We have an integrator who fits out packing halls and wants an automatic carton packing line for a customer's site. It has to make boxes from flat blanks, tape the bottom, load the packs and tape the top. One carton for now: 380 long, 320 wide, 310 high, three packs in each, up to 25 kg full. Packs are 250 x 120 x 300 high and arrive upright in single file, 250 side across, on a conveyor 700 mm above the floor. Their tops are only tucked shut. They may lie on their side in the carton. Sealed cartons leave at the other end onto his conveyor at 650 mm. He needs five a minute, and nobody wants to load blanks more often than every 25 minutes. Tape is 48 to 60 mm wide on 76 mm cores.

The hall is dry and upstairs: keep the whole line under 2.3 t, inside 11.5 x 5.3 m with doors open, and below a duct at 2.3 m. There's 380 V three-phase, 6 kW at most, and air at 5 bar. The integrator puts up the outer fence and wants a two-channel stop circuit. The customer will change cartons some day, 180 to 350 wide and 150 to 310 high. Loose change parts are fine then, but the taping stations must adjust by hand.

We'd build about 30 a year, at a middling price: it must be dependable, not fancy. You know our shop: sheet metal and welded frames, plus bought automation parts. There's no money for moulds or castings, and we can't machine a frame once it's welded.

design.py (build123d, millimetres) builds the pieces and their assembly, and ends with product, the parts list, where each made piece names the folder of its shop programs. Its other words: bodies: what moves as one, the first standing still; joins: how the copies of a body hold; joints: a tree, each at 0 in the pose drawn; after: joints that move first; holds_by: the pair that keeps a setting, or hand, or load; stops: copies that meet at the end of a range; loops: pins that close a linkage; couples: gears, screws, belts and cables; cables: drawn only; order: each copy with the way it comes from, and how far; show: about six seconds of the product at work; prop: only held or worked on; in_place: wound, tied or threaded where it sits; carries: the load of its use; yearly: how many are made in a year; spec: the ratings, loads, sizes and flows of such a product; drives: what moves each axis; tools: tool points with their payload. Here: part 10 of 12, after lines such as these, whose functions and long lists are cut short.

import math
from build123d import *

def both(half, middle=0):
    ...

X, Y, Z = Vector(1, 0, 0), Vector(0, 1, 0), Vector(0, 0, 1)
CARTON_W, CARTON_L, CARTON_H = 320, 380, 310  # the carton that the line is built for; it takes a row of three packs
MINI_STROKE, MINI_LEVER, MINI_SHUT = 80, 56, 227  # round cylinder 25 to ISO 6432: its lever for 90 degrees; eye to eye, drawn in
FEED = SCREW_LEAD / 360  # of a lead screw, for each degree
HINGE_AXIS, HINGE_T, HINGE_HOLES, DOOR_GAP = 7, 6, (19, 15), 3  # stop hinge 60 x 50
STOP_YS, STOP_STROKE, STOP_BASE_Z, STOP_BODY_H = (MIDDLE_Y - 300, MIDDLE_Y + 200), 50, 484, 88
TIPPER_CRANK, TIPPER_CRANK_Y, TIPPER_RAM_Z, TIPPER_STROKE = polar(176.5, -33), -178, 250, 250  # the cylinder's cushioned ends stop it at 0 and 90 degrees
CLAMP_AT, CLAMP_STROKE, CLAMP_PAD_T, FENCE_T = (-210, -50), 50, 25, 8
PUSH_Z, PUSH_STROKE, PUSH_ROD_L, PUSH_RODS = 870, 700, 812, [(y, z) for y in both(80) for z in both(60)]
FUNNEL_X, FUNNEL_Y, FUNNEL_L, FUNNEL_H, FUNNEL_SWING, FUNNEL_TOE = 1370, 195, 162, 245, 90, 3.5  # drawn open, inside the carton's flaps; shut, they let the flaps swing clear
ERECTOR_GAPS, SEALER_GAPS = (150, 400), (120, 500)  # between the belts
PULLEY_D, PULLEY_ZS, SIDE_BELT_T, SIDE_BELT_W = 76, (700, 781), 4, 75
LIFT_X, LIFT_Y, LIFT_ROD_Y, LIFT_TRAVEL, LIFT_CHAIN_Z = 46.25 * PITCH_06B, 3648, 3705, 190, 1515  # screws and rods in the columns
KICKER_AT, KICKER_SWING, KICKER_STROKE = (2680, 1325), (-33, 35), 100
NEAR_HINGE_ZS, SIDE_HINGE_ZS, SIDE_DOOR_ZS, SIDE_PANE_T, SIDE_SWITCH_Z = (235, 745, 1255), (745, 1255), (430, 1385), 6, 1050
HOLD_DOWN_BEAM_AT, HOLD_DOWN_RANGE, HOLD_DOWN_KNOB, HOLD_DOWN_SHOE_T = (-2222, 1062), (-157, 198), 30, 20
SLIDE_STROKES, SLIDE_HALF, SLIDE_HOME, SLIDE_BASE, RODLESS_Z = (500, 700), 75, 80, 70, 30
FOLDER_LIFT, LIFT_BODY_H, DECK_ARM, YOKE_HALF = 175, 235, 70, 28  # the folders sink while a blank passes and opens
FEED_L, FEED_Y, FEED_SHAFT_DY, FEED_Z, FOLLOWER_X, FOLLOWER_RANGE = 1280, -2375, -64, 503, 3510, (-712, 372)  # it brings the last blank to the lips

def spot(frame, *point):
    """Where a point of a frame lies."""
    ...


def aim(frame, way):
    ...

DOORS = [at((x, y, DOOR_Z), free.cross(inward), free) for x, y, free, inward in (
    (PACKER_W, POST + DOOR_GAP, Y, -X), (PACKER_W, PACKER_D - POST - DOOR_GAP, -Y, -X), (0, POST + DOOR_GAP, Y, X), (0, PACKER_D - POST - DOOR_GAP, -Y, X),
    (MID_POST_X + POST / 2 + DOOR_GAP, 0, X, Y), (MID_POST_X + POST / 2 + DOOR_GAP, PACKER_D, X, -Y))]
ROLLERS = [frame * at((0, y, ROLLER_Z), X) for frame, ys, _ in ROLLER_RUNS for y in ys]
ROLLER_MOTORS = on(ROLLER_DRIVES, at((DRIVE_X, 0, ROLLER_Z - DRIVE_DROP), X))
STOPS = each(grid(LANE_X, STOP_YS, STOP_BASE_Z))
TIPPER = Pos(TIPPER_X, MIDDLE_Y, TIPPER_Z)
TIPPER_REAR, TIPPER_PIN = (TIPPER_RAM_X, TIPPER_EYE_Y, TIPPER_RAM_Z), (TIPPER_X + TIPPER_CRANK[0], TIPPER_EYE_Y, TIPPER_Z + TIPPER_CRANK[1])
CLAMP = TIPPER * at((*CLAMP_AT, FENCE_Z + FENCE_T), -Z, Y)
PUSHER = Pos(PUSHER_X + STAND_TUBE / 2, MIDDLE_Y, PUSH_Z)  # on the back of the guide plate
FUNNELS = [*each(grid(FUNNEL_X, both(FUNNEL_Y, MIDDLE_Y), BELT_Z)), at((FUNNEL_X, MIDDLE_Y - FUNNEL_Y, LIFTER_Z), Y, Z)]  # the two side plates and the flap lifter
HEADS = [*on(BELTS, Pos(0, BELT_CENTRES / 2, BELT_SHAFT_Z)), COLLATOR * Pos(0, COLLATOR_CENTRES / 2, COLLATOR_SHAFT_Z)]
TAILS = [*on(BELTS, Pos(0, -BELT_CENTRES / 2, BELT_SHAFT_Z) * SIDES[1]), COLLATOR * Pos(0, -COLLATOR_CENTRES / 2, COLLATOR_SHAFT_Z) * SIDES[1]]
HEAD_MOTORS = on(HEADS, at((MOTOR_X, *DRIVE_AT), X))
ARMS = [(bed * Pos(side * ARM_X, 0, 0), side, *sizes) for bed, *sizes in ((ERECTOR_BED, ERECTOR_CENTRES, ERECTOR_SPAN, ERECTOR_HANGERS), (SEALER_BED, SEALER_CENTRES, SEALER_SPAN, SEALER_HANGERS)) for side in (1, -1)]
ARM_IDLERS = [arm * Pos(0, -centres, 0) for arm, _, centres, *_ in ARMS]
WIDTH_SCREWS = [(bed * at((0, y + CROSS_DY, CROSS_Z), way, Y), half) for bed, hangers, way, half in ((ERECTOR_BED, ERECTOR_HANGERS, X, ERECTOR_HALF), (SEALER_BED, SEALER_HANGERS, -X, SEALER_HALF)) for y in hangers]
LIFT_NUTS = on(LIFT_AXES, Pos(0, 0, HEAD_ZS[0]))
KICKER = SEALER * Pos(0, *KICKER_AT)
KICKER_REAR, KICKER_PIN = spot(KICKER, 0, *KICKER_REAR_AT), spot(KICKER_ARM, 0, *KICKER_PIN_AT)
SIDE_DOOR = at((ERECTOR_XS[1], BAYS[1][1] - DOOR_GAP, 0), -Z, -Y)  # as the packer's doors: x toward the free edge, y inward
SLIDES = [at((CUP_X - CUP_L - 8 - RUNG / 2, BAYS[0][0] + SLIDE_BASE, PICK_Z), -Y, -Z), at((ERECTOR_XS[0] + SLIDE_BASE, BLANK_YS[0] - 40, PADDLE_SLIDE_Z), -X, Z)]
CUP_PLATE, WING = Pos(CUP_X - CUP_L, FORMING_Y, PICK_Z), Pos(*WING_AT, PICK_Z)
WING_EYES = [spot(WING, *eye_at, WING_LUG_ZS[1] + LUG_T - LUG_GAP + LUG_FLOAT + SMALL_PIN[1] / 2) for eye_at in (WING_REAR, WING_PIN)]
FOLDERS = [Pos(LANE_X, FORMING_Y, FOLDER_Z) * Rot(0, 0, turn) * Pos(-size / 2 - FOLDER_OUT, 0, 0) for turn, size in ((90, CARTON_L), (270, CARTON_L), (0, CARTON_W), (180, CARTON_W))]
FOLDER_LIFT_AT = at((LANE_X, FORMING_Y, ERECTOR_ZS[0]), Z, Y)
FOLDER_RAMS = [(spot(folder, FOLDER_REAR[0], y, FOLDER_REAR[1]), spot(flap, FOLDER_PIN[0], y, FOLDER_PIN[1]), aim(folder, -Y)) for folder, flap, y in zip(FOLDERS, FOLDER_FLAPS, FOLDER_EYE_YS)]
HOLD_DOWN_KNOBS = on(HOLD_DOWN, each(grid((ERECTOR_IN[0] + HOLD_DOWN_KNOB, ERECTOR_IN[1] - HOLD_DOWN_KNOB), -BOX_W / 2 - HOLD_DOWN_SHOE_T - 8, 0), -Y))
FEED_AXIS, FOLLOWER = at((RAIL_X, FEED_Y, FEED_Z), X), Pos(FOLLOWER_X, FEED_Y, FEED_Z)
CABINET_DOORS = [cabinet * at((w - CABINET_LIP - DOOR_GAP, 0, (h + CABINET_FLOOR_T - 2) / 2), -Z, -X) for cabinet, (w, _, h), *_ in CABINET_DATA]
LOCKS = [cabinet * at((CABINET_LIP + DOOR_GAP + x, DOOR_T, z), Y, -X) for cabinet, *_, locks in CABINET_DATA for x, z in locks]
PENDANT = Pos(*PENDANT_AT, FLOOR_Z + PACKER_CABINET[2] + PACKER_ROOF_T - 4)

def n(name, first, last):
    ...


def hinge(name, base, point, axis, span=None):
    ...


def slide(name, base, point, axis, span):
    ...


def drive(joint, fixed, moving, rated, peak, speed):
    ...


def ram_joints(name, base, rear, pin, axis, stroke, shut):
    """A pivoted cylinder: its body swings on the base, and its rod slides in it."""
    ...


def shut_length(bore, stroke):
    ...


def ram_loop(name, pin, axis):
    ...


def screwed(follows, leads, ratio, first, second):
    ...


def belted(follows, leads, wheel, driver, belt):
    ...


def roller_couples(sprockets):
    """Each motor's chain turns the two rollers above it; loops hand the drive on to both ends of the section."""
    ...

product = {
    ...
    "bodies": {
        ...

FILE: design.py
        "sealer head": [*n("Head side", 1, 2), *n("Head side plug", 1, 4), *n("Head tie", 1, 3), *n("Lift lug", 1, 4), *n("Head rail", 1, 2), *n("Folding rod", 1, 2), *n("Beam cheek", 1, 2), "Beam top-1", "Kicker lug-1", "Kicker pin-1", "Big pivot screw-2", "Hood top-1", *n("Hood side", 1, 2), *n("Button screw M8x16", 69, 70), "Ski sole-1", *n("Ski side", 1, 2), *n("Rivet nut M6", 169, 174), *n("Button screw M6x16", 117, 122), "Tape head-3", "Tape roll-3", *n("Button screw M6x16", 123, 126), *n("Guide bush", 11, 14), *n("Lead nut", 1, 2), *n("Button screw M5x16", 77, 80), *n("Peel shim", 9, 12), "Beam bulkhead-1", "Ski keel-1"],
        "kicker": ["Kicker hub-1", "Kicker arm-1", "Kicker foot-1", *n("Guide bush", 9, 10), "Big pivot screw-1"], "kicker cylinder": ["Kicker cylinder-1"],
        "kicker rod": ["Kicker cylinder rod-1"],
        "folder lift": ["Folder lift plate-1", "Folder deck-1", *n("Deck web", 1, 2), "Deck cap-1", *n("Folder stand", 1, 8), *n("Folder cylinder lug", 1, 4), *n("Pivot screw", 1, 12), *n("Button screw M6x16", 131, 132)],
        "folder 1": [*n("Folder lever", 1, 2), "Folder finger-1", *n("Pivot bush", 1, 2), "Rod pivot screw-1"],
        "folder 2": [*n("Folder lever", 3, 4), "Folder finger-2", *n("Pivot bush", 3, 4), "Rod pivot screw-2"],
        "folder 3": [*n("Folder lever", 5, 6), "Folder plate-1", *n("Pivot bush", 5, 6), "Rod pivot screw-3"],
        "folder 4": [*n("Folder lever", 7, 8), "Folder plate-2", *n("Pivot bush", 7, 8), "Rod pivot screw-4"], "folder 1 cylinder": ["Round cylinder-1"],
        "folder 2 cylinder": ["Round cylinder-2"], "folder 3 cylinder": ["Round cylinder-3"], "folder 4 cylinder": ["Round cylinder-4"],
        "folder 1 rod": ["Round cylinder rod-1"], "folder 2 rod": ["Round cylinder rod-2"], "folder 3 rod": ["Round cylinder rod-3"],
        "folder 4 rod": ["Round cylinder rod-4"],
        "pick": ["Pick carriage-1", "Pick arm-1", "Cup plate-1", "Wing knuckle-1", "Top wing knuckle-1", "Tapped lug-7", "Tube plug 40-13", "Rodless cylinder slider-1", *n("Pivot screw", 13, 14), *n("Suction cup", 5, 8), "Pivot screw-15", *n("Pick ball bush", 1, 4), *n("Button screw M8x20", 55, 70), *n("Button screw M6x20", 91, 94)],
        "paddle": ["Carriage-1", "Paddle post-1", "Square bar-2", *n("Tube plug 40", 14, 15), "Rodless cylinder slider-2", *n("Ball bush", 1, 2), *n("Button screw M6x16", 133, 144)],
        "wing": ["Wing-1", *n("Wing lever", 1, 2), *n("Pivot bush", 9, 10), *n("Suction cup", 1, 4), "Rod pivot screw-5"], "wing cylinder": ["Round cylinder-5"],
        "wing rod": ["Round cylinder rod-5"],
        "blank feed": ["Follower shoe-1", "Follower sleeve-1", "Follower post-1", "Follower toe-1", "Follower brace-1", *n("Tube plug 30", 1, 3), *n("Guide bush", 15, 16), "Lead nut-3", *n("Button screw M5x16", 85, 86)],
        "feed screw": ["Feed screw-1", "Flange unit ring-27", "Set screw M6x8-72", "Hand crank-3", "Set screw M6x8-74", "Feed motor shaft-1", "Feed coupling-1", *n("Set screw M6x8", 70, 71), "Flange unit ring-28", "Set screw M6x8-73"],
        "hold-down": ["Hold-down beam-1", *n("Hold-down shoe", 1, 2), *n("Star knob", 15, 16), "Hold-down plate-1", "Hold-down rib-1", *n("Rivet nut M8", 35, 36), *n("Button screw M8x20", 85, 86)],
        "side door": ["Side door-1", "Switch tag-1", "Grab bar-1", *n("Button screw M5x16", 99, 100), *n("Hinge flap", 1, 2), *n("Button screw M5x20", 5, 8), *n("Nut M5", 1, 4)],
        "pendant": ["Pendant arm-1", "Pendant housing-1", "Touch panel-1", *n("Button screw M5x16", 115, 118), *n("Stop button", 1, 2)],
        "cabinet door 1": ["Packer cabinet door-1", "Earth stud-3", "Cabinet lock-1", *n("Button screw M5x12", 85, 86), *n("Hinge flap", 8, 10), *n("Rivet nut M5", 113, 118), *n("Button screw M5x16", 119, 124), "Switch handle-1", "Ring nut-1"],
        "cabinet door 2": ["Erector cabinet door-1", "Door frame-1", "Earth stud-4", *n("Cabinet lock", 2, 3), *n("Button screw M5x12", 87, 90), *n("Hinge flap", 11, 13), *n("Rivet nut M5", 119, 124), *n("Button screw M5x16", 125, 130)],
        "lock 1": ["Cabinet lock tongue-1"], "lock 2": ["Cabinet lock tongue-2"], "lock 3": ["Cabinet lock tongue-3"],
        "door 1": ["Guard door-1", "Window pane-1", *n("Button screw M5x12", 95, 100), *n("Nut M5", 13, 18), "Switch tag-2", "Bow handle-2", *n("Button screw M6x12", 51, 52), *n("Hinge flap", 14, 16), *n("Rivet nut M5", 161, 166), *n("Button screw M5x16", 151, 156)],
        "door 2": ["Guard door-2", "Window pane-2", *n("Button screw M5x12", 101, 106), *n("Nut M5", 19, 24), "Switch tag-3", "Bow handle-3", *n("Button screw M6x12", 53, 54), *n("Hinge flap", 17, 19), *n("Rivet nut M5", 167, 172), *n("Button screw M5x16", 157, 162)],
        "door 3": ["Guard door-3", "Window pane-3", *n("Button screw M5x12", 107, 112), *n("Nut M5", 25, 30), "Switch tag-4", "Bow handle-4", *n("Button screw M6x12", 55, 56), *n("Hinge flap", 20, 22), *n("Rivet nut M5", 173, 178), *n("Button screw M5x16", 163, 168)],
        "door 4": ["Guard door-4", "Window pane-4", *n("Button screw M5x12", 113, 118), *n("Nut M5", 31, 36), "Switch tag-5", "Bow handle-5", *n("Button screw M6x12", 57, 58), *n("Hinge flap", 23, 25), *n("Rivet nut M5", 179, 184), *n("Button screw M5x16", 169, 174)],
        "door 5": ["Guard door-5", "Window pane-5", *n("Button screw M5x12", 119, 124), *n("Nut M5", 37, 42), "Switch tag-6", "Bow handle-6", *n("Button screw M6x12", 59, 60), *n("Hinge flap", 26, 28), *n("Rivet nut M5", 185, 190), *n("Button screw M5x16", 175, 180)],
        "door 6": ["Guard door-6", "Window pane-6", *n("Button screw M5x12", 125, 130), *n("Nut M5", 43, 48), "Switch tag-7", "Bow handle-7", *n("Button screw M6x12", 61, 62), *n("Hinge flap", 29, 31), *n("Rivet nut M5", 191, 196), *n("Button screw M5x16", 181, 186)],
        "flap lifter": ["Rotary actuator shaft-3", "Funnel stem-3", "Lifter finger-1", "Set screw M6x8-29"],
    },

    "joins": [
        *[[a, b, "weld"] for a, b in (
            ("Long floor rail-1", "Corner post-1"), ("Long floor rail-1", "Corner post-3"), ("Long floor rail-2", "Corner post-2"),
            ("Long floor rail-2", "Corner post-4"), ("Short rail-1", "Corner post-1"), ("Short rail-1", "Corner post-2"), ("Short rail-2", "Corner post-3"),
            ("Short rail-2", "Corner post-4"), ("Short rail-3", "Long floor rail-1"), ("Short rail-3", "Long floor rail-2"), ("Short rail-4", "Long floor rail-1"),
            ("Short rail-4", "Long floor rail-2"), ("Short rail-5", "Long floor rail-1"), ("Short rail-5", "Long floor rail-2"), ("Short rail-6", "Long floor rail-1"),
            ("Short rail-6", "Long floor rail-2"), ("Middle post-1", "Long floor rail-1"), ("Middle post-2", "Long floor rail-2"), ("Long top rail-1", "Corner post-1"),
            ("Long top rail-1", "Corner post-3"), ("Long top rail-1", "Middle post-1"), ("Long top rail-2", "Corner post-2"), ("Long top rail-2", "Corner post-4"),
            ("Long top rail-2", "Middle post-2"), ("Short rail-7", "Corner post-1"), ("Short rail-7", "Corner post-2"), ("Short rail-8", "Corner post-3"),
            ("Short rail-8", "Corner post-4"), ("Post cap-1", "Corner post-1"), ("Post cap-2", "Corner post-2"), ("Post cap-3", "Corner post-3"),
            ("Post cap-4", "Corner post-4"), ("Post foot plate-1", "Corner post-1"), ("Post foot plate-2", "Corner post-2"), ("Post foot plate-3", "Corner post-3"),
            ("Post foot plate-4", "Corner post-4"), ("Tipper stand-1", "Short rail-6"), ("Tipper stand-2", "Short rail-6"), ("Tipper cylinder lug-1", "Short rail-5"),
            ("Pusher post-1", "Short rail-3"), ("Pusher post-2", "Short rail-3"), ("Pusher beam-1", "Pusher post-1"), ("Pusher beam-1", "Pusher post-2"),
            ("Pusher guide plate-1", "Pusher post-1"), ("Pusher guide plate-1", "Pusher post-2"), ("Portal post-1", "Short rail-4"), ("Portal post-2", "Short rail-4"),
            ("Portal beam-1", "Portal post-1"), ("Portal beam-1", "Portal post-2"), ("Square bar-1", "Portal post-1"), ("Square bar-1", "Portal post-2"),
            ("Funnel sill-1", "Portal post-1"), ("Funnel sill-1", "Portal post-2"), ("Funnel sill-1", "Square bar-1"), ("Flap shelf-1", "Funnel sill-1"),
            ("Collator leg rung-1", "Stand leg-1"), ("Collator leg rung-1", "Stand leg-2"), ("Collator leg rung-2", "Stand leg-1"),
            ("Collator leg rung-2", "Stand leg-2"), ("Collator leg rung-3", "Stand leg-3"), ("Collator leg rung-3", "Stand leg-4"),
            ("Collator leg rung-4", "Stand leg-3"), ("Collator leg rung-4", "Stand leg-4"), ("Stand shoe-1", "Stand leg-1"), ("Stand shoe-2", "Stand leg-1"),
            ("Stand shoe-3", "Stand leg-2"), ("Stand shoe-4", "Stand leg-2"), ("Stand shoe-5", "Stand leg-3"), ("Stand shoe-6", "Stand leg-3"),
            ("Stand shoe-7", "Stand leg-4"), ("Stand shoe-8", "Stand leg-4"), ("Collator channel-1", "Collator deck-1"), ("Collator channel-2", "Collator deck-1"),
            ("Belt leg-1", "Foot bar-1"), ("Belt leg-2", "Foot bar-1"), ("Belt leg-3", "Foot bar-2"), ("Belt leg-4", "Foot bar-2"), ("Belt leg-5", "Foot bar-3"),
            ("Belt leg-6", "Foot bar-3"), ("Belt leg-7", "Foot bar-4"), ("Belt leg-8", "Foot bar-4"), ("Belt rung-1", "Belt leg-1"), ("Belt rung-1", "Belt leg-2"),
            ("Belt rung-2", "Belt leg-3"), ("Belt rung-2", "Belt leg-4"), ("Belt rung-3", "Belt leg-5"), ("Belt rung-3", "Belt leg-6"), ("Belt rung-4", "Belt leg-7"),
            ("Belt rung-4", "Belt leg-8"), ("Stand shoe-9", "Belt leg-1"), ("Stand shoe-10", "Belt leg-2"), ("Stand shoe-11", "Belt leg-3"),
            ("Stand shoe-12", "Belt leg-4"), ("Stand shoe-13", "Belt leg-5"), ("Stand shoe-14", "Belt leg-6"), ("Stand shoe-15", "Belt leg-7"),
            ("Stand shoe-16", "Belt leg-8"), ("Tie lug-1", "Foot bar-1"), ("Tie lug-2", "Foot bar-2"), ("Tie lug-3", "Foot bar-3"), ("Tie lug-4", "Foot bar-4"),
            ("Tie rod-1", "Tie lug-1"), ("Tie rod-1", "Tie lug-2"), ("Tie rod-2", "Tie lug-3"), ("Tie rod-2", "Tie lug-4"), ("Right belt channel-1", "Belt bed-1"),
            ("Right belt channel-2", "Belt bed-2"), ("Left belt channel-1", "Belt bed-1"), ("Left belt channel-2", "Belt bed-2"), ("Drum end-1", "Head shaft-2"),
            ("Drum end-1", "Drum tube-1"), ("Drum end-2", "Head shaft-2"), ("Drum end-2", "Drum tube-1"), ("Drum end-3", "Head shaft-3"), ("Drum end-3", "Drum tube-2"),
            ("Drum end-4", "Head shaft-3"), ("Drum end-4", "Drum tube-2"), ("Drum end-5", "Tail shaft-2"), ("Drum end-5", "Drum tube-3"), ("Drum end-6", "Tail shaft-2"),
            ("Drum end-6", "Drum tube-3"), ("Drum end-7", "Tail shaft-3"), ("Drum end-7", "Drum tube-4"), ("Drum end-8", "Tail shaft-3"), ("Drum end-8", "Drum tube-4"),
            ("Funnel plate-1", "Funnel stem-1"), ("Funnel plate-2", "Funnel stem-2"), ("Tipper arm-1", "Tipper shaft-1"), ("Tipper arm-2", "Tipper shaft-1"),
            ("Tipper arm-3", "Tipper shaft-1"), ("Tipper crank-1", "Tipper shaft-1"), ("Tine-1", "Tipper arm-1"), ("Tine-2", "Tipper arm-2"), ("Tine-3", "Tipper arm-3"),
            ("Cradle bar-1", "Tipper arm-1"), ("Cradle bar-1", "Tine-1"), ("Cradle bar-2", "Tipper arm-2"), ("Cradle bar-2", "Tine-2"), ("Cradle bar-3", "Tipper arm-3"),
            ("Cradle bar-3", "Tine-3"), ("Cradle plate-1", "Cradle bar-1"), ("Cradle plate-1", "Cradle bar-2"), ("Cradle plate-1", "Cradle bar-3"),
            ("Tipper fence-1", "Tine-1"), ("Tipper fence-1", "Tine-2"), ("Tipper fence-1", "Tine-3"), ("Conveyor rung-1", "Conveyor leg-1"),
            ("Conveyor rung-1", "Conveyor leg-2"), ("Conveyor rung-2", "Conveyor leg-3"), ("Conveyor rung-2", "Conveyor leg-4"), ("Conveyor rung-3", "Conveyor leg-5"),
            ("Conveyor rung-3", "Conveyor leg-6"), ("Conveyor rung-4", "Conveyor leg-7"), ("Conveyor rung-4", "Conveyor leg-8"), ("Table rung-1", "Table leg-1"),
            ("Table rung-1", "Table leg-2"), ("Table rung-2", "Table leg-1"), ("Table rung-2", "Table leg-2"), ("Table rung-3", "Table leg-3"),
            ("Table rung-3", "Table leg-4"), ("Table rung-4", "Table leg-3"), ("Table rung-4", "Table leg-4"), ("Leg foot plate-1", "Conveyor leg-1"),
            ("Leg foot plate-2", "Conveyor leg-2"), ("Leg foot plate-3", "Conveyor leg-3"), ("Leg foot plate-4", "Conveyor leg-4"),
            ("Leg foot plate-5", "Conveyor leg-5"), ("Leg foot plate-6", "Conveyor leg-6"), ("Leg foot plate-7", "Conveyor leg-7"),
            ("Leg foot plate-8", "Conveyor leg-8"), ("Leg foot plate-9", "Table leg-1"), ("Leg foot plate-10", "Table leg-2"), ("Leg foot plate-11", "Table leg-3"),
            ("Leg foot plate-12", "Table leg-4"), ("Conveyor rung-5", "Stand leg-5"), ("Conveyor rung-5", "Stand leg-6"), ("Conveyor rung-6", "Stand leg-5"),
            ("Conveyor rung-6", "Stand leg-6"), ("Conveyor rung-7", "Stand leg-7"), ("Conveyor rung-7", "Stand leg-8"), ("Conveyor rung-8", "Stand leg-7"),
            ("Conveyor rung-8", "Stand leg-8"), ("Stand shoe-17", "Stand leg-5"), ("Stand shoe-18", "Stand leg-5"), ("Stand shoe-19", "Stand leg-6"),
            ("Stand shoe-20", "Stand leg-6"), ("Stand shoe-21", "Stand leg-7"), ("Stand shoe-22", "Stand leg-7"), ("Stand shoe-23", "Stand leg-8"),
            ("Stand shoe-24", "Stand leg-8"), ("Axle strip-1", "Roller channel-1"), ("Axle strip-2", "Roller channel-2"), ("Table axle strip-1", "Table channel-1"),
            ("Half channel-1", "Comb strip-1"), ("Half channel-2", "Comb strip-1"), ("Axle strip-3", "Drive channel-1"), ("Axle strip-4", "Drive channel-2"),
            ("Chain skirt-1", "Drive channel-1"), ("Chain skirt-2", "Drive channel-2"), ("Drive box-1", "Drive channel-1"), ("Drive box-2", "Drive channel-2"),
            ("Packer axle strip-1", "Packer channel-1"), ("Packer chain skirt-1", "Packer channel-1"), ("Drive box-3", "Packer channel-1"),
            ("Table axle strip-2", "Table channel-2"), ("Packer cabinet side-1", "Packer cabinet floor-1"), ("Packer cabinet hinge side-1", "Packer cabinet floor-1"),
            ("Erector cabinet lower side-1", "Erector cabinet floor-1"), ("Erector cabinet side-1", "Erector cabinet floor-1"),
            ("Packer cabinet back-1", "Packer cabinet floor-1"), ("Packer cabinet back-1", "Packer cabinet side-1"),
            ("Packer cabinet back-1", "Packer cabinet hinge side-1"), ("Erector cabinet back-1", "Erector cabinet floor-1"),
            ("Erector cabinet back-1", "Erector cabinet hinge side-1"), ("Erector cabinet back-1", "Erector cabinet side-1"),
            ("Packer cabinet rail-1", "Packer cabinet floor-1"), ("Packer cabinet rail-1", "Packer cabinet side-1"),
            ("Packer cabinet rail-1", "Packer cabinet hinge side-1"), ("Packer cabinet rail-2", "Packer cabinet side-1"),
            ("Packer cabinet rail-2", "Packer cabinet hinge side-1"), ("Erector cabinet rail-1", "Erector cabinet floor-1"),
            ("Erector cabinet rail-1", "Erector cabinet lower side-1"), ("Erector cabinet rail-1", "Erector cabinet side-1"),
            ("Erector cabinet rail-2", "Erector cabinet hinge side-1"), ("Erector cabinet rail-2", "Erector cabinet side-1"), ("Earth stud-1", "Packer cabinet back-1"),
            ("Earth stud-2", "Erector cabinet back-1"), ("Packer cabinet roof-1", "Packer cabinet side-1"), ("Packer cabinet roof-1", "Packer cabinet hinge side-1"),
            ("Packer cabinet roof-1", "Packer cabinet back-1"), ("Packer cabinet roof-1", "Packer cabinet rail-2"),
            ("Erector cabinet roof-1", "Erector cabinet hinge side-1"), ("Erector cabinet roof-1", "Erector cabinet side-1"),
            ("Erector cabinet roof-1", "Erector cabinet back-1"), ("Erector cabinet roof-1", "Erector cabinet rail-2"), ("Cross beam-1", "Near post-1"),
            ("Cross beam-1", "Near post-2"), ("Cross beam-2", "Near post-1"), ("Cross beam-2", "Near post-2"), ("Long side beam-1", "Near post-1"),
            ("Long side beam-2", "Near post-2"), ("Long side beam-3", "Near post-2"), ("Long side beam-4", "Near post-1"), ("Mid post-1", "Long side beam-1"),
            ("Mid post-1", "Long side beam-4"), ("Mid post-2", "Long side beam-2"), ("Mid post-2", "Long side beam-3"), ("Short side beam-1", "Mid post-1"),
            ("Short side beam-2", "Mid post-2"), ("Side rail-1", "Mid post-1"), ("Side rail-2", "Mid post-2"), ("End post-1", "Short side beam-1"),
            ("End post-1", "Side rail-1"), ("End post-2", "Short side beam-2"), ("End post-2", "Side rail-2"), ("Cross rail-1", "Near post-1"),
            ("Cross rail-1", "Near post-2"), ("Cross rail-3", "Mid post-1"), ("Cross rail-3", "Mid post-2"), ("Cross rail-2", "End post-1"),
            ("Cross rail-2", "End post-2"), ("Erector post cap-1", "Near post-1"), ("Erector post cap-2", "Mid post-1"), ("Erector post cap-3", "End post-1"),
            ("Erector post cap-4", "Near post-2"), ("Erector post cap-5", "Mid post-2"), ("Erector post cap-6", "End post-2"), ("Cross beam-3", "Mid post-1"),
            ("Cross beam-3", "Mid post-2"), ("Cross beam-4", "End post-1"), ("Cross beam-4", "End post-2"), ("Castor beam-1", "Short side beam-1"),
            ("Castor beam-1", "Short side beam-2"), ("Hold-down guide-1", "Mid post-1"), ("Hold-down guide-2", "Mid post-2"), ("Lift bearer-1", "Long side beam-1"),
            ("Lift bearer-1", "Long side beam-2"), ("Slide bearer-1", "Near post-1"), ("Slide bearer-1", "Mid post-1"), ("Pick end-1", "Cross beam-2"),
            ("Slide end-1", "Slide bearer-1"), ("Slide end-2", "Slide bearer-1"), ("Magazine beam-1", "Near post-2"), ("Magazine beam-2", "Mid post-2"),
            ("Magazine leg-1", "Magazine beam-1"), ("Magazine leg-2", "Magazine beam-2"), ("Magazine bar-1", "Magazine beam-1"), ("Magazine bar-1", "Magazine beam-2"),
            ("Magazine bar-2", "Magazine beam-1"), ("Magazine bar-2", "Magazine beam-2"), ("Rail bearer-1", "Magazine bar-1"), ("Rail bearer-1", "Magazine bar-2"),
            ("Rail bearer-2", "Magazine bar-1"), ("Rail bearer-2", "Magazine bar-2"), ("Blank runner-1", "Magazine bar-1"), ("Blank runner-1", "Magazine bar-2"),
            ("Blank runner-2", "Magazine bar-1"), ("Blank runner-2", "Magazine bar-2"), ("Blank lip-1", "Blank runner-1"), ("Blank lip-2", "Blank runner-2"),
            ("Blank finger-1", "Long side beam-3"), ("Blank finger-2", "Long side beam-3"), ("Blank guide-1", "Rail bearer-1"), ("Feed end-1", "Rail bearer-2"),
            ("Feed end-2", "Rail bearer-2"), ("Leg foot plate-13", "Magazine inner leg-1"), ("Leg foot plate-14", "Magazine inner leg-2"),
            ("Erector belt backing-1", "Erector arm plate-1"), ("Erector belt backing-2", "Erector arm plate-2"), ("Sealer belt backing-1", "Sealer arm plate-1"),
            ("Sealer belt backing-2", "Sealer arm plate-2"), ("Arm hanger-1", "Erector arm plate-1"), ("Arm hanger-2", "Erector arm plate-1"),
            ("Arm hanger-3", "Erector arm plate-2"), ("Arm hanger-4", "Erector arm plate-2"), ("Arm hanger-5", "Sealer arm plate-1"),
            ("Arm hanger-6", "Sealer arm plate-1"), ("Arm hanger-7", "Sealer arm plate-2"), ("Arm hanger-8", "Sealer arm plate-2"),
            ("Motor seat web-1", "Erector arm plate-1"), ("Motor seat web-2", "Erector arm plate-1"), ("Motor seat web-3", "Erector arm plate-2"),
            ("Motor seat web-4", "Erector arm plate-2"), ("Motor seat web-5", "Sealer arm plate-1"), ("Motor seat web-6", "Sealer arm plate-1"),
            ("Motor seat web-7", "Sealer arm plate-2"), ("Motor seat web-8", "Sealer arm plate-2"), ("Motor seat-1", "Motor seat web-1"),
            ("Motor seat-1", "Motor seat web-2"), ("Motor seat-2", "Motor seat web-3"), ("Motor seat-2", "Motor seat web-4"), ("Motor seat-3", "Motor seat web-5"),
            ("Motor seat-3", "Motor seat web-6"), ("Motor seat-4", "Motor seat web-7"), ("Motor seat-4", "Motor seat web-8"),
            ("Erector seat rail-1", "Erector bed tie-1"), ("Erector seat rail-1", "Erector bed tie-2"), ("Erector seat rail-2", "Erector bed tie-1"),
            ("Erector seat rail-2", "Erector bed tie-2"), ("Sealer axle strip-1", "Left sealer side-1"), ("Column-1", "Left sealer side-1"),
            ("Column floor-1", "Left sealer side-1"), ("Column floor-1", "Column-1"), ("Sealer seat rail-1", "Sealer bed tie-1"),
            ("Sealer seat rail-1", "Sealer bed tie-2"), ("Sealer seat rail-2", "Sealer bed tie-1"), ("Sealer seat rail-2", "Sealer bed tie-2"),
            ("Sealer axle strip-2", "Right sealer side-1"), ("Column-2", "Right sealer side-1"), ("Column floor-2", "Right sealer side-1"),
            ("Column floor-2", "Column-2"), ("Leg foot plate-15", "Inner leg-1"), ("Leg foot plate-16", "Inner leg-2"), ("Leg foot plate-17", "Inner leg-3"),
            ("Leg foot plate-18", "Inner leg-4"), ("Screen rail-1", "Screen post-1"), ("Screen rail-1", "Screen post-2"), ("Screen rail-2", "Screen post-1"),
            ("Screen rail-2", "Screen post-2"), ("Screen rail-3", "Screen post-3"), ("Screen rail-3", "Screen post-4"), ("Screen rail-4", "Screen post-3"),
            ("Screen rail-4", "Screen post-4"), ("Screen mullion-1", "Screen rail-3"), ("Screen mullion-1", "Screen rail-4"), ("Head tie-1", "Head side-1"),
            ("Head tie-1", "Head side-2"), ("Head tie-2", "Head side-1"), ("Head tie-2", "Head side-2"), ("Head tie-3", "Head side-1"), ("Head tie-3", "Head side-2"),
            ("Lift lug-1", "Head side-2"), ("Lift lug-2", "Head side-2"), ("Lift lug-3", "Head side-1"), ("Lift lug-4", "Head side-1"), ("Head rail-1", "Head tie-1"),
            ("Head rail-1", "Head tie-2"), ("Head rail-1", "Head tie-3"), ("Head rail-2", "Head tie-1"), ("Head rail-2", "Head tie-2"), ("Head rail-2", "Head tie-3"),
            ("Folding rod-1", "Head tie-1"), ("Folding rod-2", "Head tie-1"), ("Beam cheek-1", "Head tie-1"), ("Beam cheek-1", "Head tie-2"),
            ("Beam cheek-2", "Head tie-1"), ("Beam cheek-2", "Head tie-2"), ("Beam top-1", "Beam cheek-1"), ("Beam top-1", "Beam cheek-2"),
            ("Kicker arm-1", "Kicker hub-1"), ("Kicker foot-1", "Kicker arm-1"), ("Hood side-1", "Hood top-1"), ("Hood side-2", "Hood top-1"),
            ("Ski side-1", "Ski sole-1"), ("Ski side-2", "Ski sole-1"), ("Deck web-1", "Folder deck-1"), ("Deck web-2", "Folder deck-1"), ("Deck cap-1", "Deck web-1"),
            ("Deck cap-1", "Deck web-2"), ("Folder stand-1", "Folder deck-1"), ("Folder stand-2", "Folder deck-1"), ("Folder stand-3", "Folder deck-1"),
            ("Folder stand-4", "Folder deck-1"), ("Folder stand-5", "Folder deck-1"), ("Folder stand-6", "Folder deck-1"), ("Folder stand-7", "Folder deck-1"),
            ("Folder stand-8", "Folder deck-1"), ("Folder cylinder lug-1", "Folder deck-1"), ("Folder cylinder lug-2", "Folder deck-1"),
            ("Folder cylinder lug-3", "Folder deck-1"), ("Folder cylinder lug-4", "Folder deck-1"), ("Folder finger-1", "Folder lever-1"),
            ("Folder finger-1", "Folder lever-2"), ("Folder finger-2", "Folder lever-3"), ("Folder finger-2", "Folder lever-4"), ("Folder plate-1", "Folder lever-5"),
            ("Folder plate-1", "Folder lever-6"), ("Folder plate-2", "Folder lever-7"), ("Folder plate-2", "Folder lever-8"), ("Pick arm-1", "Pick carriage-1"),
            ("Cup plate-1", "Pick arm-1"), ("Wing knuckle-1", "Cup plate-1"), ("Top wing knuckle-1", "Cup plate-1"), ("Tapped lug-7", "Top wing knuckle-1"),
            ("Paddle post-1", "Carriage-1"), ("Square bar-2", "Paddle post-1"), ("Wing lever-1", "Wing-1"), ("Wing lever-2", "Wing-1"),
            ("Follower sleeve-1", "Follower shoe-1"), ("Follower post-1", "Follower shoe-1"), ("Follower toe-1", "Follower post-1"),
            ("Follower brace-1", "Follower post-1"), ("Hold-down shoe-1", "Hold-down beam-1"), ("Hold-down shoe-2", "Hold-down beam-1"),
            ("Hold-down rib-1", "Hold-down plate-1"), ("Door frame-1", "Erector cabinet door-1"), ("Earth stud-3", "Packer cabinet door-1"),
            ("Earth stud-4", "Erector cabinet door-1"), ("Erector post cap-7", "Slide bearer-1"), ("Erector post cap-8", "Slide bearer-1"),
            ("Lifter bracket-1", "Portal post-1"), ("Lifter finger-1", "Funnel stem-3"), ("Motor bar-1", "Drive cheek-1"), ("Motor bar-2", "Drive cheek-1"),
            ("Motor plate-1", "Motor bar-1"), ("Motor plate-1", "Motor bar-2"), ("Tapped lug-1", "Right belt channel-1"), ("Tapped lug-2", "Left belt channel-1"),
            ("Motor bar-3", "Drive cheek-2"), ("Motor bar-4", "Drive cheek-2"), ("Motor plate-2", "Motor bar-3"), ("Motor plate-2", "Motor bar-4"),
            ("Tapped lug-3", "Right belt channel-2"), ("Tapped lug-4", "Left belt channel-2"), ("Motor bar-5", "Drive cheek-3"), ("Motor bar-6", "Drive cheek-3"),
            ("Motor plate-3", "Motor bar-5"), ("Motor plate-3", "Motor bar-6"), ("Tapped lug-5", "Collator channel-1"), ("Tapped lug-6", "Collator channel-2"),
            ("Chain case end-1", "Drive channel-1"), ("Chain case end-2", "Drive channel-2"), ("Steady pillar-1", "Erector arm plate-1"),
            ("Steady pillar-2", "Erector arm plate-1"), ("Take-up lug-1", "Erector arm plate-1"), ("Steady pillar-3", "Erector arm plate-2"),
            ("Steady pillar-4", "Erector arm plate-2"), ("Take-up lug-2", "Erector arm plate-2"), ("Steady pillar-5", "Sealer arm plate-1"),
            ("Steady pillar-6", "Sealer arm plate-1"), ("Cover post-1", "Sealer arm plate-1"), ("Cover post-2", "Sealer arm plate-1"),
            ("Take-up lug-3", "Sealer arm plate-1"), ("Steady pillar-7", "Sealer arm plate-2"), ("Steady pillar-8", "Sealer arm plate-2"),
            ("Cover post-3", "Sealer arm plate-2"), ("Cover post-4", "Sealer arm plate-2"), ("Take-up lug-4", "Sealer arm plate-2"), ("Eye tab-2", "Sealer arm cover-2"),
            ("Kicker lug-1", "Beam bulkhead-1"), ("Beam bulkhead-1", "Beam cheek-1"), ("Beam bulkhead-1", "Beam cheek-2"), ("Ski keel-1", "Ski sole-1"),
            ("Ski keel-1", "Ski side-1"), ("Pick end-2", "Near post-2"), ("Pick cylinder bracket-1", "Cross beam-2"), ("Feed motor bracket-1", "Feed end-1"),
            ("Eye tab-1", "Rail bearer-1"), ("Belt cable tray-1", "Belt rung-1"), ("Belt cable tray-1", "Belt rung-2"), ("Roller cable tray-1", "Conveyor leg-2"),
            ("Roller cable tray-1", "Conveyor leg-4"), ("Belt cable tray-2", "Belt rung-3"), ("Belt cable tray-2", "Belt rung-4"),
            ("Roller cable tray-2", "Conveyor leg-6"), ("Roller cable tray-2", "Conveyor leg-8"), ("Erector cabinet lower side-1", "Erector cabinet hinge side-1"),
            ("Erector cabinet lower side-1", "Erector cabinet back-1"),)],
        *[[a, b, "press"] for a, b in (
            ("Tube plug 40-1", "Foot bar-1"), ("Tube plug 40-2", "Foot bar-1"), ("Tube plug 40-3", "Foot bar-2"), ("Tube plug 40-4", "Foot bar-2"),
            ("Tube plug 40-5", "Foot bar-3"), ("Tube plug 40-6", "Foot bar-3"), ("Tube plug 40-7", "Foot bar-4"), ("Tube plug 40-8", "Foot bar-4"),
            ("Tube plug 50x80-1", "Pusher beam-1"), ("Tube plug 50x80-2", "Pusher beam-1"), ("Tube plug 50x80-3", "Portal beam-1"),
            ("Tube plug 50x80-4", "Portal beam-1"), ("Tube plug 25-1", "Cradle bar-1"), ("Tube plug 25-2", "Cradle bar-2"), ("Tube plug 25-3", "Cradle bar-3"),
            ("Guide bush-1", "Arm hanger-1"), ("Guide bush-2", "Arm hanger-2"), ("Guide bush-3", "Arm hanger-3"), ("Guide bush-4", "Arm hanger-4"),
            ("Guide bush-5", "Arm hanger-5"), ("Guide bush-6", "Arm hanger-6"), ("Guide bush-7", "Arm hanger-7"), ("Guide bush-8", "Arm hanger-8"),
            ("Ball bearing-1", "Idler pulley-1"), ("Ball bearing-2", "Idler pulley-1"), ("Ball bearing-3", "Idler pulley-2"), ("Ball bearing-4", "Idler pulley-2"),
            ("Ball bearing-5", "Idler pulley-3"), ("Ball bearing-6", "Idler pulley-3"), ("Ball bearing-7", "Idler pulley-4"), ("Ball bearing-8", "Idler pulley-4"),
            ("Ball bearing ring-1", "Idler axle-1"), ("Ball bearing ring-2", "Idler axle-1"), ("Ball bearing ring-3", "Idler axle-2"),
            ("Ball bearing ring-4", "Idler axle-2"), ("Ball bearing ring-5", "Idler axle-3"), ("Ball bearing ring-6", "Idler axle-3"),
            ("Ball bearing ring-7", "Idler axle-4"), ("Ball bearing ring-8", "Idler axle-4"), ("Tube plug 40-9", "Screen post-1"), ("Tube plug 40-10", "Screen post-2"),
            ("Tube plug 40-11", "Screen post-3"), ("Tube plug 40-12", "Screen post-4"), ("Ball bearing-13", "Bearing cup-1"), ("Ball bearing-14", "Bearing cup-2"),
            ("Ball bearing ring-13", "Lift screw-1"), ("Ball bearing ring-14", "Lift screw-2"), ("Head side plug-1", "Head side-1"), ("Head side plug-2", "Head side-1"),
            ("Head side plug-3", "Head side-2"), ("Head side plug-4", "Head side-2"), ("Guide bush-9", "Kicker hub-1"), ("Guide bush-10", "Kicker hub-1"),
            ("Guide bush-11", "Lift lug-1"), ("Guide bush-12", "Lift lug-2"), ("Guide bush-13", "Lift lug-3"), ("Guide bush-14", "Lift lug-4"),
            ("Ball bearing-15", "Bearing cup-3"), ("Ball bearing-16", "Bearing cup-4"), ("Ball bearing ring-15", "Lift screw-1"),
            ("Ball bearing ring-16", "Lift screw-2"), ("Pivot bush-1", "Folder lever-1"), ("Pivot bush-2", "Folder lever-2"), ("Pivot bush-3", "Folder lever-3"),
            ("Pivot bush-4", "Folder lever-4"), ("Pivot bush-5", "Folder lever-5"), ("Pivot bush-6", "Folder lever-6"), ("Pivot bush-7", "Folder lever-7"),
            ("Pivot bush-8", "Folder lever-8"), ("Tube plug 40-13", "Pick arm-1"), ("Tube plug 40-14", "Paddle post-1"), ("Tube plug 40-15", "Square bar-2"),
            ("Pivot bush-9", "Wing lever-2"), ("Pivot bush-10", "Wing lever-1"), ("Tube plug 30-1", "Follower post-1"), ("Tube plug 30-2", "Follower toe-1"), ("Tube plug 30-3", "Follower post-1"),
            ("Guide bush-15", "Follower sleeve-1"), ("Guide bush-16", "Follower sleeve-1"), ("Tube plug 50-1", "Magazine beam-1"), ("Tube plug 50-2", "Magazine beam-2"),
            ("Tube plug 50-3", "Rail bearer-1"), ("Tube plug 50-4", "Magazine bar-1"), ("Tube plug 50-5", "Magazine bar-1"), ("Tube plug 50-6", "Magazine bar-2"),
            ("Tube plug 50-7", "Magazine bar-2"), ("Ball bearing-9", "Steady plate-1"), ("Ball bearing ring-9", "Pulley shaft-1"), ("Ball bearing-10", "Steady plate-2"),
            ("Ball bearing ring-10", "Pulley shaft-2"), ("Ball bearing-11", "Steady plate-3"), ("Ball bearing ring-11", "Pulley shaft-3"),
            ("Ball bearing-12", "Steady plate-4"), ("Ball bearing ring-12", "Pulley shaft-4"),)],
        *[[a, b, "snap"] for a, b in (
            ("Grommet-1", "Packer cabinet roof-1"),)],
        *[[a, b, "glue"] for a, b in (
            ("Switch tag-1", "Side door-1"), ("Switch tag-2", "Guard door-1"), ("Switch tag-3", "Guard door-2"), ("Switch tag-4", "Guard door-3"),
            ("Switch tag-5", "Guard door-4"), ("Switch tag-6", "Guard door-5"), ("Switch tag-7", "Guard door-6"),)],
        *[[a, b, "rests"] for a, b in (
            ("Carton-1", "Cradle plate-1"), ("Product pack-1", "Product belt-1"), ("Product pack-2", "Product belt-1"),)],
        *[[nut, wall, "crimp"] for wall, nuts in (
            ("Long floor rail-1", [*n("Rivet nut M6", 1, 4), *n("Rivet nut M6", 109, 110), *n("Rivet nut M6", 113, 114)]),
            ("Long floor rail-2", [*n("Rivet nut M5", 141, 142), *n("Rivet nut M6", 5, 8), *n("Rivet nut M6", 111, 112), *n("Rivet nut M6", 115, 116), *n("Rivet nut M6", 159, 160)]),
            ("Left belt channel-1", [*n("Rivet nut M5", 139, 140), *n("Rivet nut M6", 9, 10), *n("Rivet nut M6", 13, 14), *n("Rivet nut M6", 25, 26), *n("Rivet nut M6", 39, 40), *n("Rivet nut M6", 63, 68), *n("Rivet nut M6", 83, 84)]),
            ("Right belt channel-1", [*n("Rivet nut M6", 11, 12), *n("Rivet nut M6", 15, 16), *n("Rivet nut M6", 27, 28), *n("Rivet nut M6", 37, 38), *n("Rivet nut M6", 57, 62), *n("Rivet nut M6", 81, 82)]),
            ("Left belt channel-2", [*n("Rivet nut M6", 17, 18), *n("Rivet nut M6", 21, 22), *n("Rivet nut M6", 29, 30), *n("Rivet nut M6", 43, 44), *n("Rivet nut M6", 75, 80)]),
            ("Right belt channel-2", [*n("Rivet nut M6", 19, 20), *n("Rivet nut M6", 23, 24), *n("Rivet nut M6", 31, 32), *n("Rivet nut M6", 41, 42), *n("Rivet nut M6", 69, 74)]),
            ("Collator channel-2", [*n("Rivet nut M6", 33, 34), *n("Rivet nut M6", 47, 50), *n("Rivet nut M6", 53, 54)]),
            ("Collator channel-1", [*n("Rivet nut M6", 35, 36), *n("Rivet nut M6", 45, 46), *n("Rivet nut M6", 51, 52), *n("Rivet nut M6", 55, 56)]),
            ("Collator deck-1", n("Rivet nut M5", 1, 12)), ("Conveyor leg-1", n("Rivet nut M6", 85, 86)), ("Conveyor leg-2", n("Rivet nut M6", 87, 88)),
            ("Conveyor leg-3", n("Rivet nut M6", 89, 90)), ("Conveyor leg-4", n("Rivet nut M6", 91, 92)), ("Conveyor leg-5", n("Rivet nut M6", 93, 94)),
            ("Conveyor leg-6", n("Rivet nut M6", 95, 96)), ("Conveyor leg-7", n("Rivet nut M6", 97, 98)), ("Conveyor leg-8", n("Rivet nut M6", 99, 100)),
            ("Table leg-1", n("Rivet nut M6", 101, 102)), ("Table leg-2", n("Rivet nut M6", 103, 104)), ("Table leg-3", n("Rivet nut M6", 105, 106)),
            ("Table leg-4", n("Rivet nut M6", 107, 108)), ("Drive channel-1", [*n("Rivet nut M6", 117, 118), *n("Rivet nut M6", 121, 122)]),
            ("Roller channel-1", [*n("Rivet nut M6", 119, 120), *n("Rivet nut M6", 123, 124)]),
            ("Drive channel-2", [*n("Rivet nut M6", 125, 126), *n("Rivet nut M6", 129, 130)]),
            ("Roller channel-2", [*n("Rivet nut M6", 127, 128), *n("Rivet nut M6", 131, 132)]),
            ("Table channel-2", [*n("Rivet nut M6", 133, 134), *n("Rivet nut M6", 137, 138)]),
            ("Table channel-1", [*n("Rivet nut M6", 135, 136), *n("Rivet nut M6", 139, 140)]), ("Drive box-1", n("Rivet nut M6", 141, 142)),
            ("Drive box-2", n("Rivet nut M6", 143, 144)), ("Drive box-3", n("Rivet nut M6", 145, 146)),
            ("Half channel-1", ["Rivet nut M6-147", *n("Rivet nut M6", 151, 152)]), ("Half channel-2", ["Rivet nut M6-148", *n("Rivet nut M6", 153, 154)]),
            ("Packer channel-1", [*n("Rivet nut M5", 29, 32), *n("Rivet nut M6", 149, 150), *n("Rivet nut M6", 155, 158)]),
            ("Packer cabinet side-1", n("Rivet nut M5", 33, 36)), ("Packer cabinet hinge side-1", [*n("Rivet nut M5", 37, 40), *n("Rivet nut M5", 125, 130)]),
            ("Erector cabinet hinge side-1", [*n("Rivet nut M5", 41, 44), *n("Rivet nut M5", 131, 134), *n("Rivet nut M5", 145, 148)]),
            ("Erector cabinet lower side-1", n("Rivet nut M5", 135, 136)), ("Erector cabinet side-1", [*n("Rivet nut M5", 45, 48), *n("Rivet nut M5", 143, 144)]),
            ("Magazine inner leg-1", n("Rivet nut M8", 3, 4)), ("Magazine inner leg-2", n("Rivet nut M8", 5, 6)), ("Castor beam-1", n("Rivet nut M8", 7, 14)),
            ("Cross beam-3", ["Rivet nut M8-15", "Rivet nut M8-17"]), ("Cross beam-4", ["Rivet nut M8-16", "Rivet nut M8-18"]),
            ("Erector bed tie-1", ["Rivet nut M6-161", "Rivet nut M6-163"]), ("Erector bed tie-2", ["Rivet nut M6-162", "Rivet nut M6-164"]),
            ("Sealer bed tie-1", ["Rivet nut M6-165", "Rivet nut M6-167"]), ("Sealer bed tie-2", ["Rivet nut M6-166", "Rivet nut M6-168"]),
            ("Inner leg-1", n("Rivet nut M8", 19, 20)), ("Inner leg-2", n("Rivet nut M8", 21, 22)), ("Inner leg-3", n("Rivet nut M8", 23, 24)),
            ("Inner leg-4", n("Rivet nut M8", 25, 26)), ("End tie-1", n("Rivet nut M8", 27, 30)), ("End tie-2", n("Rivet nut M8", 31, 34)),
            ("Screen rail-1", n("Rivet nut M5", 49, 50)), ("Screen rail-3", n("Rivet nut M5", 51, 52)),
            ("Screen post-2", [*n("Rivet nut M5", 53, 54), *n("Rivet nut M5", 60, 62)]), ("Screen post-4", [*n("Rivet nut M5", 55, 56), *n("Rivet nut M5", 63, 65)]),
            ("Screen post-1", n("Rivet nut M5", 57, 59)), ("Screen post-3", n("Rivet nut M5", 66, 68)), ("Beam cheek-1", n("Rivet nut M6", 169, 171)),
            ("Beam cheek-2", n("Rivet nut M6", 172, 174)), ("Rail bearer-1", n("Rivet nut M6", 175, 177)), ("Rail bearer-2", n("Rivet nut M6", 178, 180)),
            ("Hold-down beam-1", n("Rivet nut M8", 35, 36)), ("Near post-1", [*n("Rivet nut M5", 73, 74), *n("Rivet nut M8", 37, 38)]),
            ("Mid post-1", n("Rivet nut M5", 75, 78)), ("End post-1", n("Rivet nut M5", 79, 80)),
            ("Mid post-2", [*n("Rivet nut M5", 81, 82), *n("Rivet nut M5", 93, 96)]), ("End post-2", n("Rivet nut M5", 83, 86)),
            ("Near post-2", [*n("Rivet nut M5", 87, 92), *n("Rivet nut M8", 39, 40)]), ("Chassis-1", [*n("Rivet nut M5", 97, 102), *n("Rivet nut M5", 107, 108)]),
            ("Chassis-2", [*n("Rivet nut M5", 103, 106), *n("Rivet nut M5", 109, 112)]), ("Packer cabinet door-1", n("Rivet nut M5", 113, 118)),
            ("Erector cabinet door-1", n("Rivet nut M5", 119, 124)), ("Short rail-8", n("Rivet nut M5", 149, 152)), ("Short rail-7", n("Rivet nut M5", 153, 156)),
            ("Long top rail-1", n("Rivet nut M5", 157, 158)), ("Long top rail-2", [*n("Rivet nut M5", 159, 160), *n("Rivet nut M8", 1, 2)]),
            ("Guard door-1", n("Rivet nut M5", 161, 166)), ("Guard door-2", n("Rivet nut M5", 167, 172)), ("Guard door-3", n("Rivet nut M5", 173, 178)),
            ("Guard door-4", n("Rivet nut M5", 179, 184)), ("Guard door-5", n("Rivet nut M5", 185, 190)), ("Guard door-6", n("Rivet nut M5", 191, 196)),
            ("Corner post-3", n("Rivet nut M5", 197, 202)), ("Corner post-4", n("Rivet nut M5", 203, 208)), ("Corner post-1", n("Rivet nut M5", 209, 214)),
            ("Corner post-2", n("Rivet nut M5", 215, 220)), ("Middle post-1", n("Rivet nut M5", 221, 226)), ("Middle post-2", n("Rivet nut M5", 227, 232)),
            ("Drive box lid-1", n("Rivet nut M5", 13, 14)), ("Chain skirt-1", n("Rivet nut M5", 19, 21)), ("Drive box lid-2", n("Rivet nut M5", 15, 16)),
            ("Chain skirt-2", n("Rivet nut M5", 22, 24)), ("Drive box lid-3", n("Rivet nut M5", 17, 18)), ("Packer chain skirt-1", n("Rivet nut M5", 25, 28)),
            ("Cross rail-3", n("Rivet nut M5", 69, 72)), ("Far magazine rail-1", n("Rivet nut M5", 137, 138)), ("Long side beam-2", n("Rivet nut M6", 181, 182)),
            ("Long side beam-3", n("Rivet nut M6", 183, 184)),) for nut in nuts],
    ],
    "joints": [
        # All doors hang on upright pins; their switches' magnets keep the guard doors shut, their locks the cabinets'
        *[hinge(f"door {k}", "frame", spot(door, -DOOR_GAP / 2, -HINGE_AXIS, 0), aim(door, -Z), [0, 90]) for k, door in enumerate(DOORS, 1)],
        *[hinge(f"roller motor {k}", "frame", motor.position, -X) for k, motor in enumerate(ROLLER_MOTORS, 1)],
        *[hinge(f"roller {k}", "frame", roller.position, -X) for k, roller in enumerate(ROLLERS, 1)],
        *[slide(f"carton stop {k}", "frame", stop.position, Z, [0, STOP_STROKE]) for k, stop in enumerate(STOPS, 1)],
        slide("pusher", "frame", PUSHER.position, X, [0, PUSH_STROKE]),
        *[hinge(f"funnel {k}", "frame", funnel.position, way, [0, FUNNEL_SWING]) for k, funnel, way in zip((1, 2), FUNNELS, (Z, -Z))],
        hinge("flap lifter", "frame", FUNNELS[2].position, Y, [0, FUNNEL_SWING]),
        hinge("tipper", "frame", TIPPER.position, Y, [0, 90]),
        *ram_joints("tipper", "frame", TIPPER_REAR, TIPPER_PIN, Y, TIPPER_STROKE, shut_length(63, TIPPER_STROKE)),
        slide("carton clamp", "tipper", CLAMP.position, Z, [0, CLAMP_STROKE]),
        *[hinge(name, "frame", motor.position, -X) for name, motor in zip(("belt 1", "belt 2", "collator"), HEAD_MOTORS)],
        *[hinge(f"head {k}", "frame", head.position, -X) for k, head in enumerate(HEADS, 1)],
        *[hinge(f"tail {k}", "frame", tail.position, -X) for k, tail in enumerate(TAILS, 1)],
        *[slide(f"arm {k}", "frame", arm.position, X * side, [(gap - CARTON_W) / 2 for gap in (ERECTOR_GAPS, SEALER_GAPS)[k > 2]]) for k, (arm, side, *_) in enumerate(ARMS, 1)],
        *[{**hinge(f"width screw {k}", "frame", screw.position, aim(screw, Z), [(gap - CARTON_W) / 2 / FEED for gap in (ERECTOR_GAPS, SEALER_GAPS)[k > 2]]),
           **{2: {"holds_by": ["Width nut-3", "Erector width screw-2"]}, 3: {"holds_by": ["Width nut-5", "Sealer width screw-1"]}}.get(k, {})}  # the cranked screws lock themselves
          for k, (screw, _) in enumerate(WIDTH_SCREWS, 1)],
        *[hinge(f"side belt {k}", f"arm {k}", arm.position + Z * PULLEY_ZS[0], -Z * side) for k, (arm, side, *_) in enumerate(ARMS, 1)],
        *[hinge(f"idler {k}", f"arm {k}", ARM_IDLERS[k - 1].position + Z * PULLEY_ZS[0], -Z * side) for k, (_, side, *_) in enumerate(ARMS, 1)],
        slide("sealer head", "frame", LIFT_NUTS[0].position, Z, list(both(LIFT_TRAVEL))),
        hinge("lift screw 1", "frame", LIFT_NUTS[0].position, -Z, list(both(LIFT_TRAVEL / FEED))),
        {**hinge("lift screw 2", "frame", LIFT_NUTS[1].position, -Z, list(both(LIFT_TRAVEL / FEED))), "holds_by": ["Lead nut-2", "Lift screw-2"]},  # its lead angle of 4 degrees locks itself
        hinge("kicker", "sealer head", KICKER.position, X, list(KICKER_SWING)),
        *ram_joints("kicker", "sealer head", KICKER_REAR, KICKER_PIN, X, KICKER_STROKE, shut_length(40, KICKER_STROKE)),
        slide("blank feed", "frame", FOLLOWER.position, X, list(FOLLOWER_RANGE)),
        hinge("feed screw", "frame", FEED_AXIS.position, -X),
        *[slide(name, "frame", place.position, aim(place, Y), [0, stroke]) for name, place, stroke in zip(("pick", "paddle"), SLIDES, SLIDE_STROKES)],
        slide("folder lift", "frame", FOLDER_LIFT_AT.position + Z * LIFT_BODY_H, Z, [-FOLDER_LIFT, 0]),
        {**slide("hold-down", "frame", HOLD_DOWN_KNOBS[0].position, Z, list(HOLD_DOWN_RANGE)), "holds_by": ["Star knob-15", "Hold-down guide-1"]},
        hinge("wing", "pick", WING.position, Z, [0, 90]),
        *ram_joints("wing", "pick", *WING_EYES, Z, MINI_STROKE, MINI_SHUT),
        *[hinge(f"folder {k}", "folder lift", folder.position, aim(folder, -Y), [0, 90]) for k, folder in enumerate(FOLDERS, 1)],
        *[joint for k, eyes in enumerate(FOLDER_RAMS, 1) for joint in ram_joints(f"folder {k}", "folder lift", *eyes, MINI_STROKE, MINI_SHUT)],
        hinge("side door", "frame", spot(SIDE_DOOR, -DOOR_GAP / 2, -HINGE_AXIS, -SIDE_HINGE_ZS[0]), aim(SIDE_DOOR, -Z), [0, 90]),
        *[{**hinge(f"cabinet door {k}", "frame", spot(door, -DOOR_GAP / 2, -HINGE_AXIS, 0), aim(door, -Z), [0, 90]), **({"after": {"pendant": 40}} if k == 1 else {})} for k, door in enumerate(CABINET_DOORS, 1)],
        {**hinge("pendant", "frame", PENDANT.position + Z * 20, -Z, [-5, 40]), "holds_by": ["Pendant base-1", "Pendant arm-1"]},
        *[{**hinge(f"lock {k}", f"cabinet door {min(k, 2)}", lock.position, aim(lock, -Z), [0, 90]), "holds_by": [f"Cabinet lock-{k}", f"Cabinet lock tongue-{k}"]} for k, lock in enumerate(LOCKS, 1)],
    ],
    "stops": [
        *[{"joint": f"arm {k}", "at": (gap - CARTON_W) / 2, "between": [f"Width nut-{nut}", f"{bed} width screw-1"]}
          for k, bed, nut, gaps in ((1, "Erector", 1, ERECTOR_GAPS), (2, "Erector", 2, ERECTOR_GAPS), (3, "Sealer", 5, SEALER_GAPS), (4, "Sealer", 6, SEALER_GAPS)) for gap in gaps],
        *[{"joint": "sealer head", "at": end, "between": ["Lead nut-2", "Lift screw-2"]} for end in both(LIFT_TRAVEL)],
        *[{"joint": "hold-down", "at": end, "between": ["Star knob-15", "Hold-down guide-1"]} for end in HOLD_DOWN_RANGE],
    ],
    "loops": [
        ram_loop("tipper", TIPPER_PIN, Y),
        ram_loop("kicker", KICKER_PIN, X),
        ram_loop("wing", WING_EYES[1], Z),
        *[ram_loop(f"folder {k}", pin, way) for k, (_, pin, way) in enumerate(FOLDER_RAMS, 1)],
    ],
    "couples": [
        *roller_couples(["Motor sprocket-4", "Motor sprocket-5", "Motor sprocket-6"]),
        belted("head 1", "belt 1", "Shaft sprocket-1", "Motor sprocket-1", "Head chain-1"),
        belted("head 2", "belt 2", "Shaft sprocket-2", "Motor sprocket-2", "Head chain-2"),
        belted("head 3", "collator", "Shaft sprocket-3", "Motor sprocket-3", "Head chain-3"),
        *[belted(f"tail {k}", f"head {k}", f"Drum tube-{k + 2}", f"Drum tube-{k}", f"Product belt-{k}") for k in (1, 2)],
        belted("tail 3", "head 3", "Collator sprocket-4", "Collator sprocket-1", "Collator chain-1"),
        *[screwed(f"arm {k}", "width screw 2", FEED, f"Width nut-{k + 2}", "Erector width screw-2") for k in (1, 2)],
        *[screwed(f"arm {k + 2}", "width screw 3", FEED, f"Width nut-{k + 4}", "Sealer width screw-1") for k in (1, 2)],
        belted("width screw 1", "width screw 2", "Shaft sprocket-4", "Shaft sprocket-5", "Erector width chain-1"),
        belted("width screw 4", "width screw 3", "Shaft sprocket-7", "Shaft sprocket-6", "Sealer width chain-1"),
        *[belted(f"idler {k}", f"side belt {k}", f"Idler pulley-{k}", f"Drive pulley-{k}", belt) for k, belt in enumerate(n("Erector belt", 1, 2) + n("Sealer belt", 1, 2), 1)],
        screwed("sealer head", "lift screw 2", FEED, "Lead nut-2", "Lift screw-2"),
        belted("lift screw 1", "lift screw 2", "Motor sprocket-7", "Motor sprocket-8", "Lift chain-1"),
        screwed("feed screw", "blank feed", 1 / FEED, "Feed screw-1", "Lead nut-3"),
    ],

    "drives": [
        drive("roller motor 1", "Gear motor-3", "Gear motor shaft-3", 23, 35, 408),
        drive("roller motor 2", "Gear motor-4", "Gear motor shaft-4", 23, 35, 408),
        drive("roller motor 3", "Gear motor-5", "Gear motor shaft-5", 23, 35, 408),
        *[drive(f"carton stop {k}", f"Stop cylinder-{k}", f"Stop cylinder plate-{k}", 340, 400, 200) for k in (1, 2)],
        drive("pusher", "Pusher cylinder-1", "Pusher cylinder rod-1", 530, 630, 400),
        *[drive(f"funnel {k}", f"Rotary actuator-{k}", f"Rotary actuator shaft-{k}", 3, 3.5, 180) for k in (1, 2)],
        drive("flap lifter", "Rotary actuator-3", "Rotary actuator shaft-3", 3, 3.5, 180),
        drive("tipper", "Tipper cylinder-1", "Tipper cylinder rod-1", 148, 175, 60),  # it lifts by pulling: 1402 N on an arm of 125
        drive("carton clamp", "Clamp cylinder-1", "Clamp cylinder rod-1", 340, 400, 200),
        drive("belt 1", "Gear motor-1", "Gear motor shaft-1", 23, 35, 408),
        drive("belt 2", "Gear motor-2", "Gear motor shaft-2", 23, 35, 408),
        drive("collator", "Servo motor-1", "Servo motor shaft-1", 22, 60, 450),
        drive("side belt 1", "Gear motor-6", "Gear motor shaft-6", 23, 35, 408), drive("side belt 2", "Gear motor-7", "Gear motor shaft-7", 23, 35, 408),
        drive("side belt 3", "Gear motor-8", "Gear motor shaft-8", 23, 35, 408), drive("side belt 4", "Gear motor-9", "Gear motor shaft-9", 23, 35, 408),
        drive("kicker", "Kicker cylinder-1", "Kicker cylinder rod-1", 33, 39, 250),
        drive("blank feed", "Feed motor-1", "Feed motor shaft-1", 500, 900, 30),
        drive("pick", "Rodless cylinder-1", "Rodless cylinder slider-1", 340, 400, 500),
        drive("paddle", "Long rodless cylinder-1", "Rodless cylinder slider-2", 340, 400, 500),
        drive("folder lift", "Folder lift cylinder-1", "Folder lift plate-1", 340, 400, 300),
        *[drive(name, f"Round cylinder-{k}", f"Round cylinder rod-{k}", 8, 10, 200) for k, name in enumerate(("folder 1", "folder 2", "folder 3", "folder 4", "wing"), 1)],
    ],
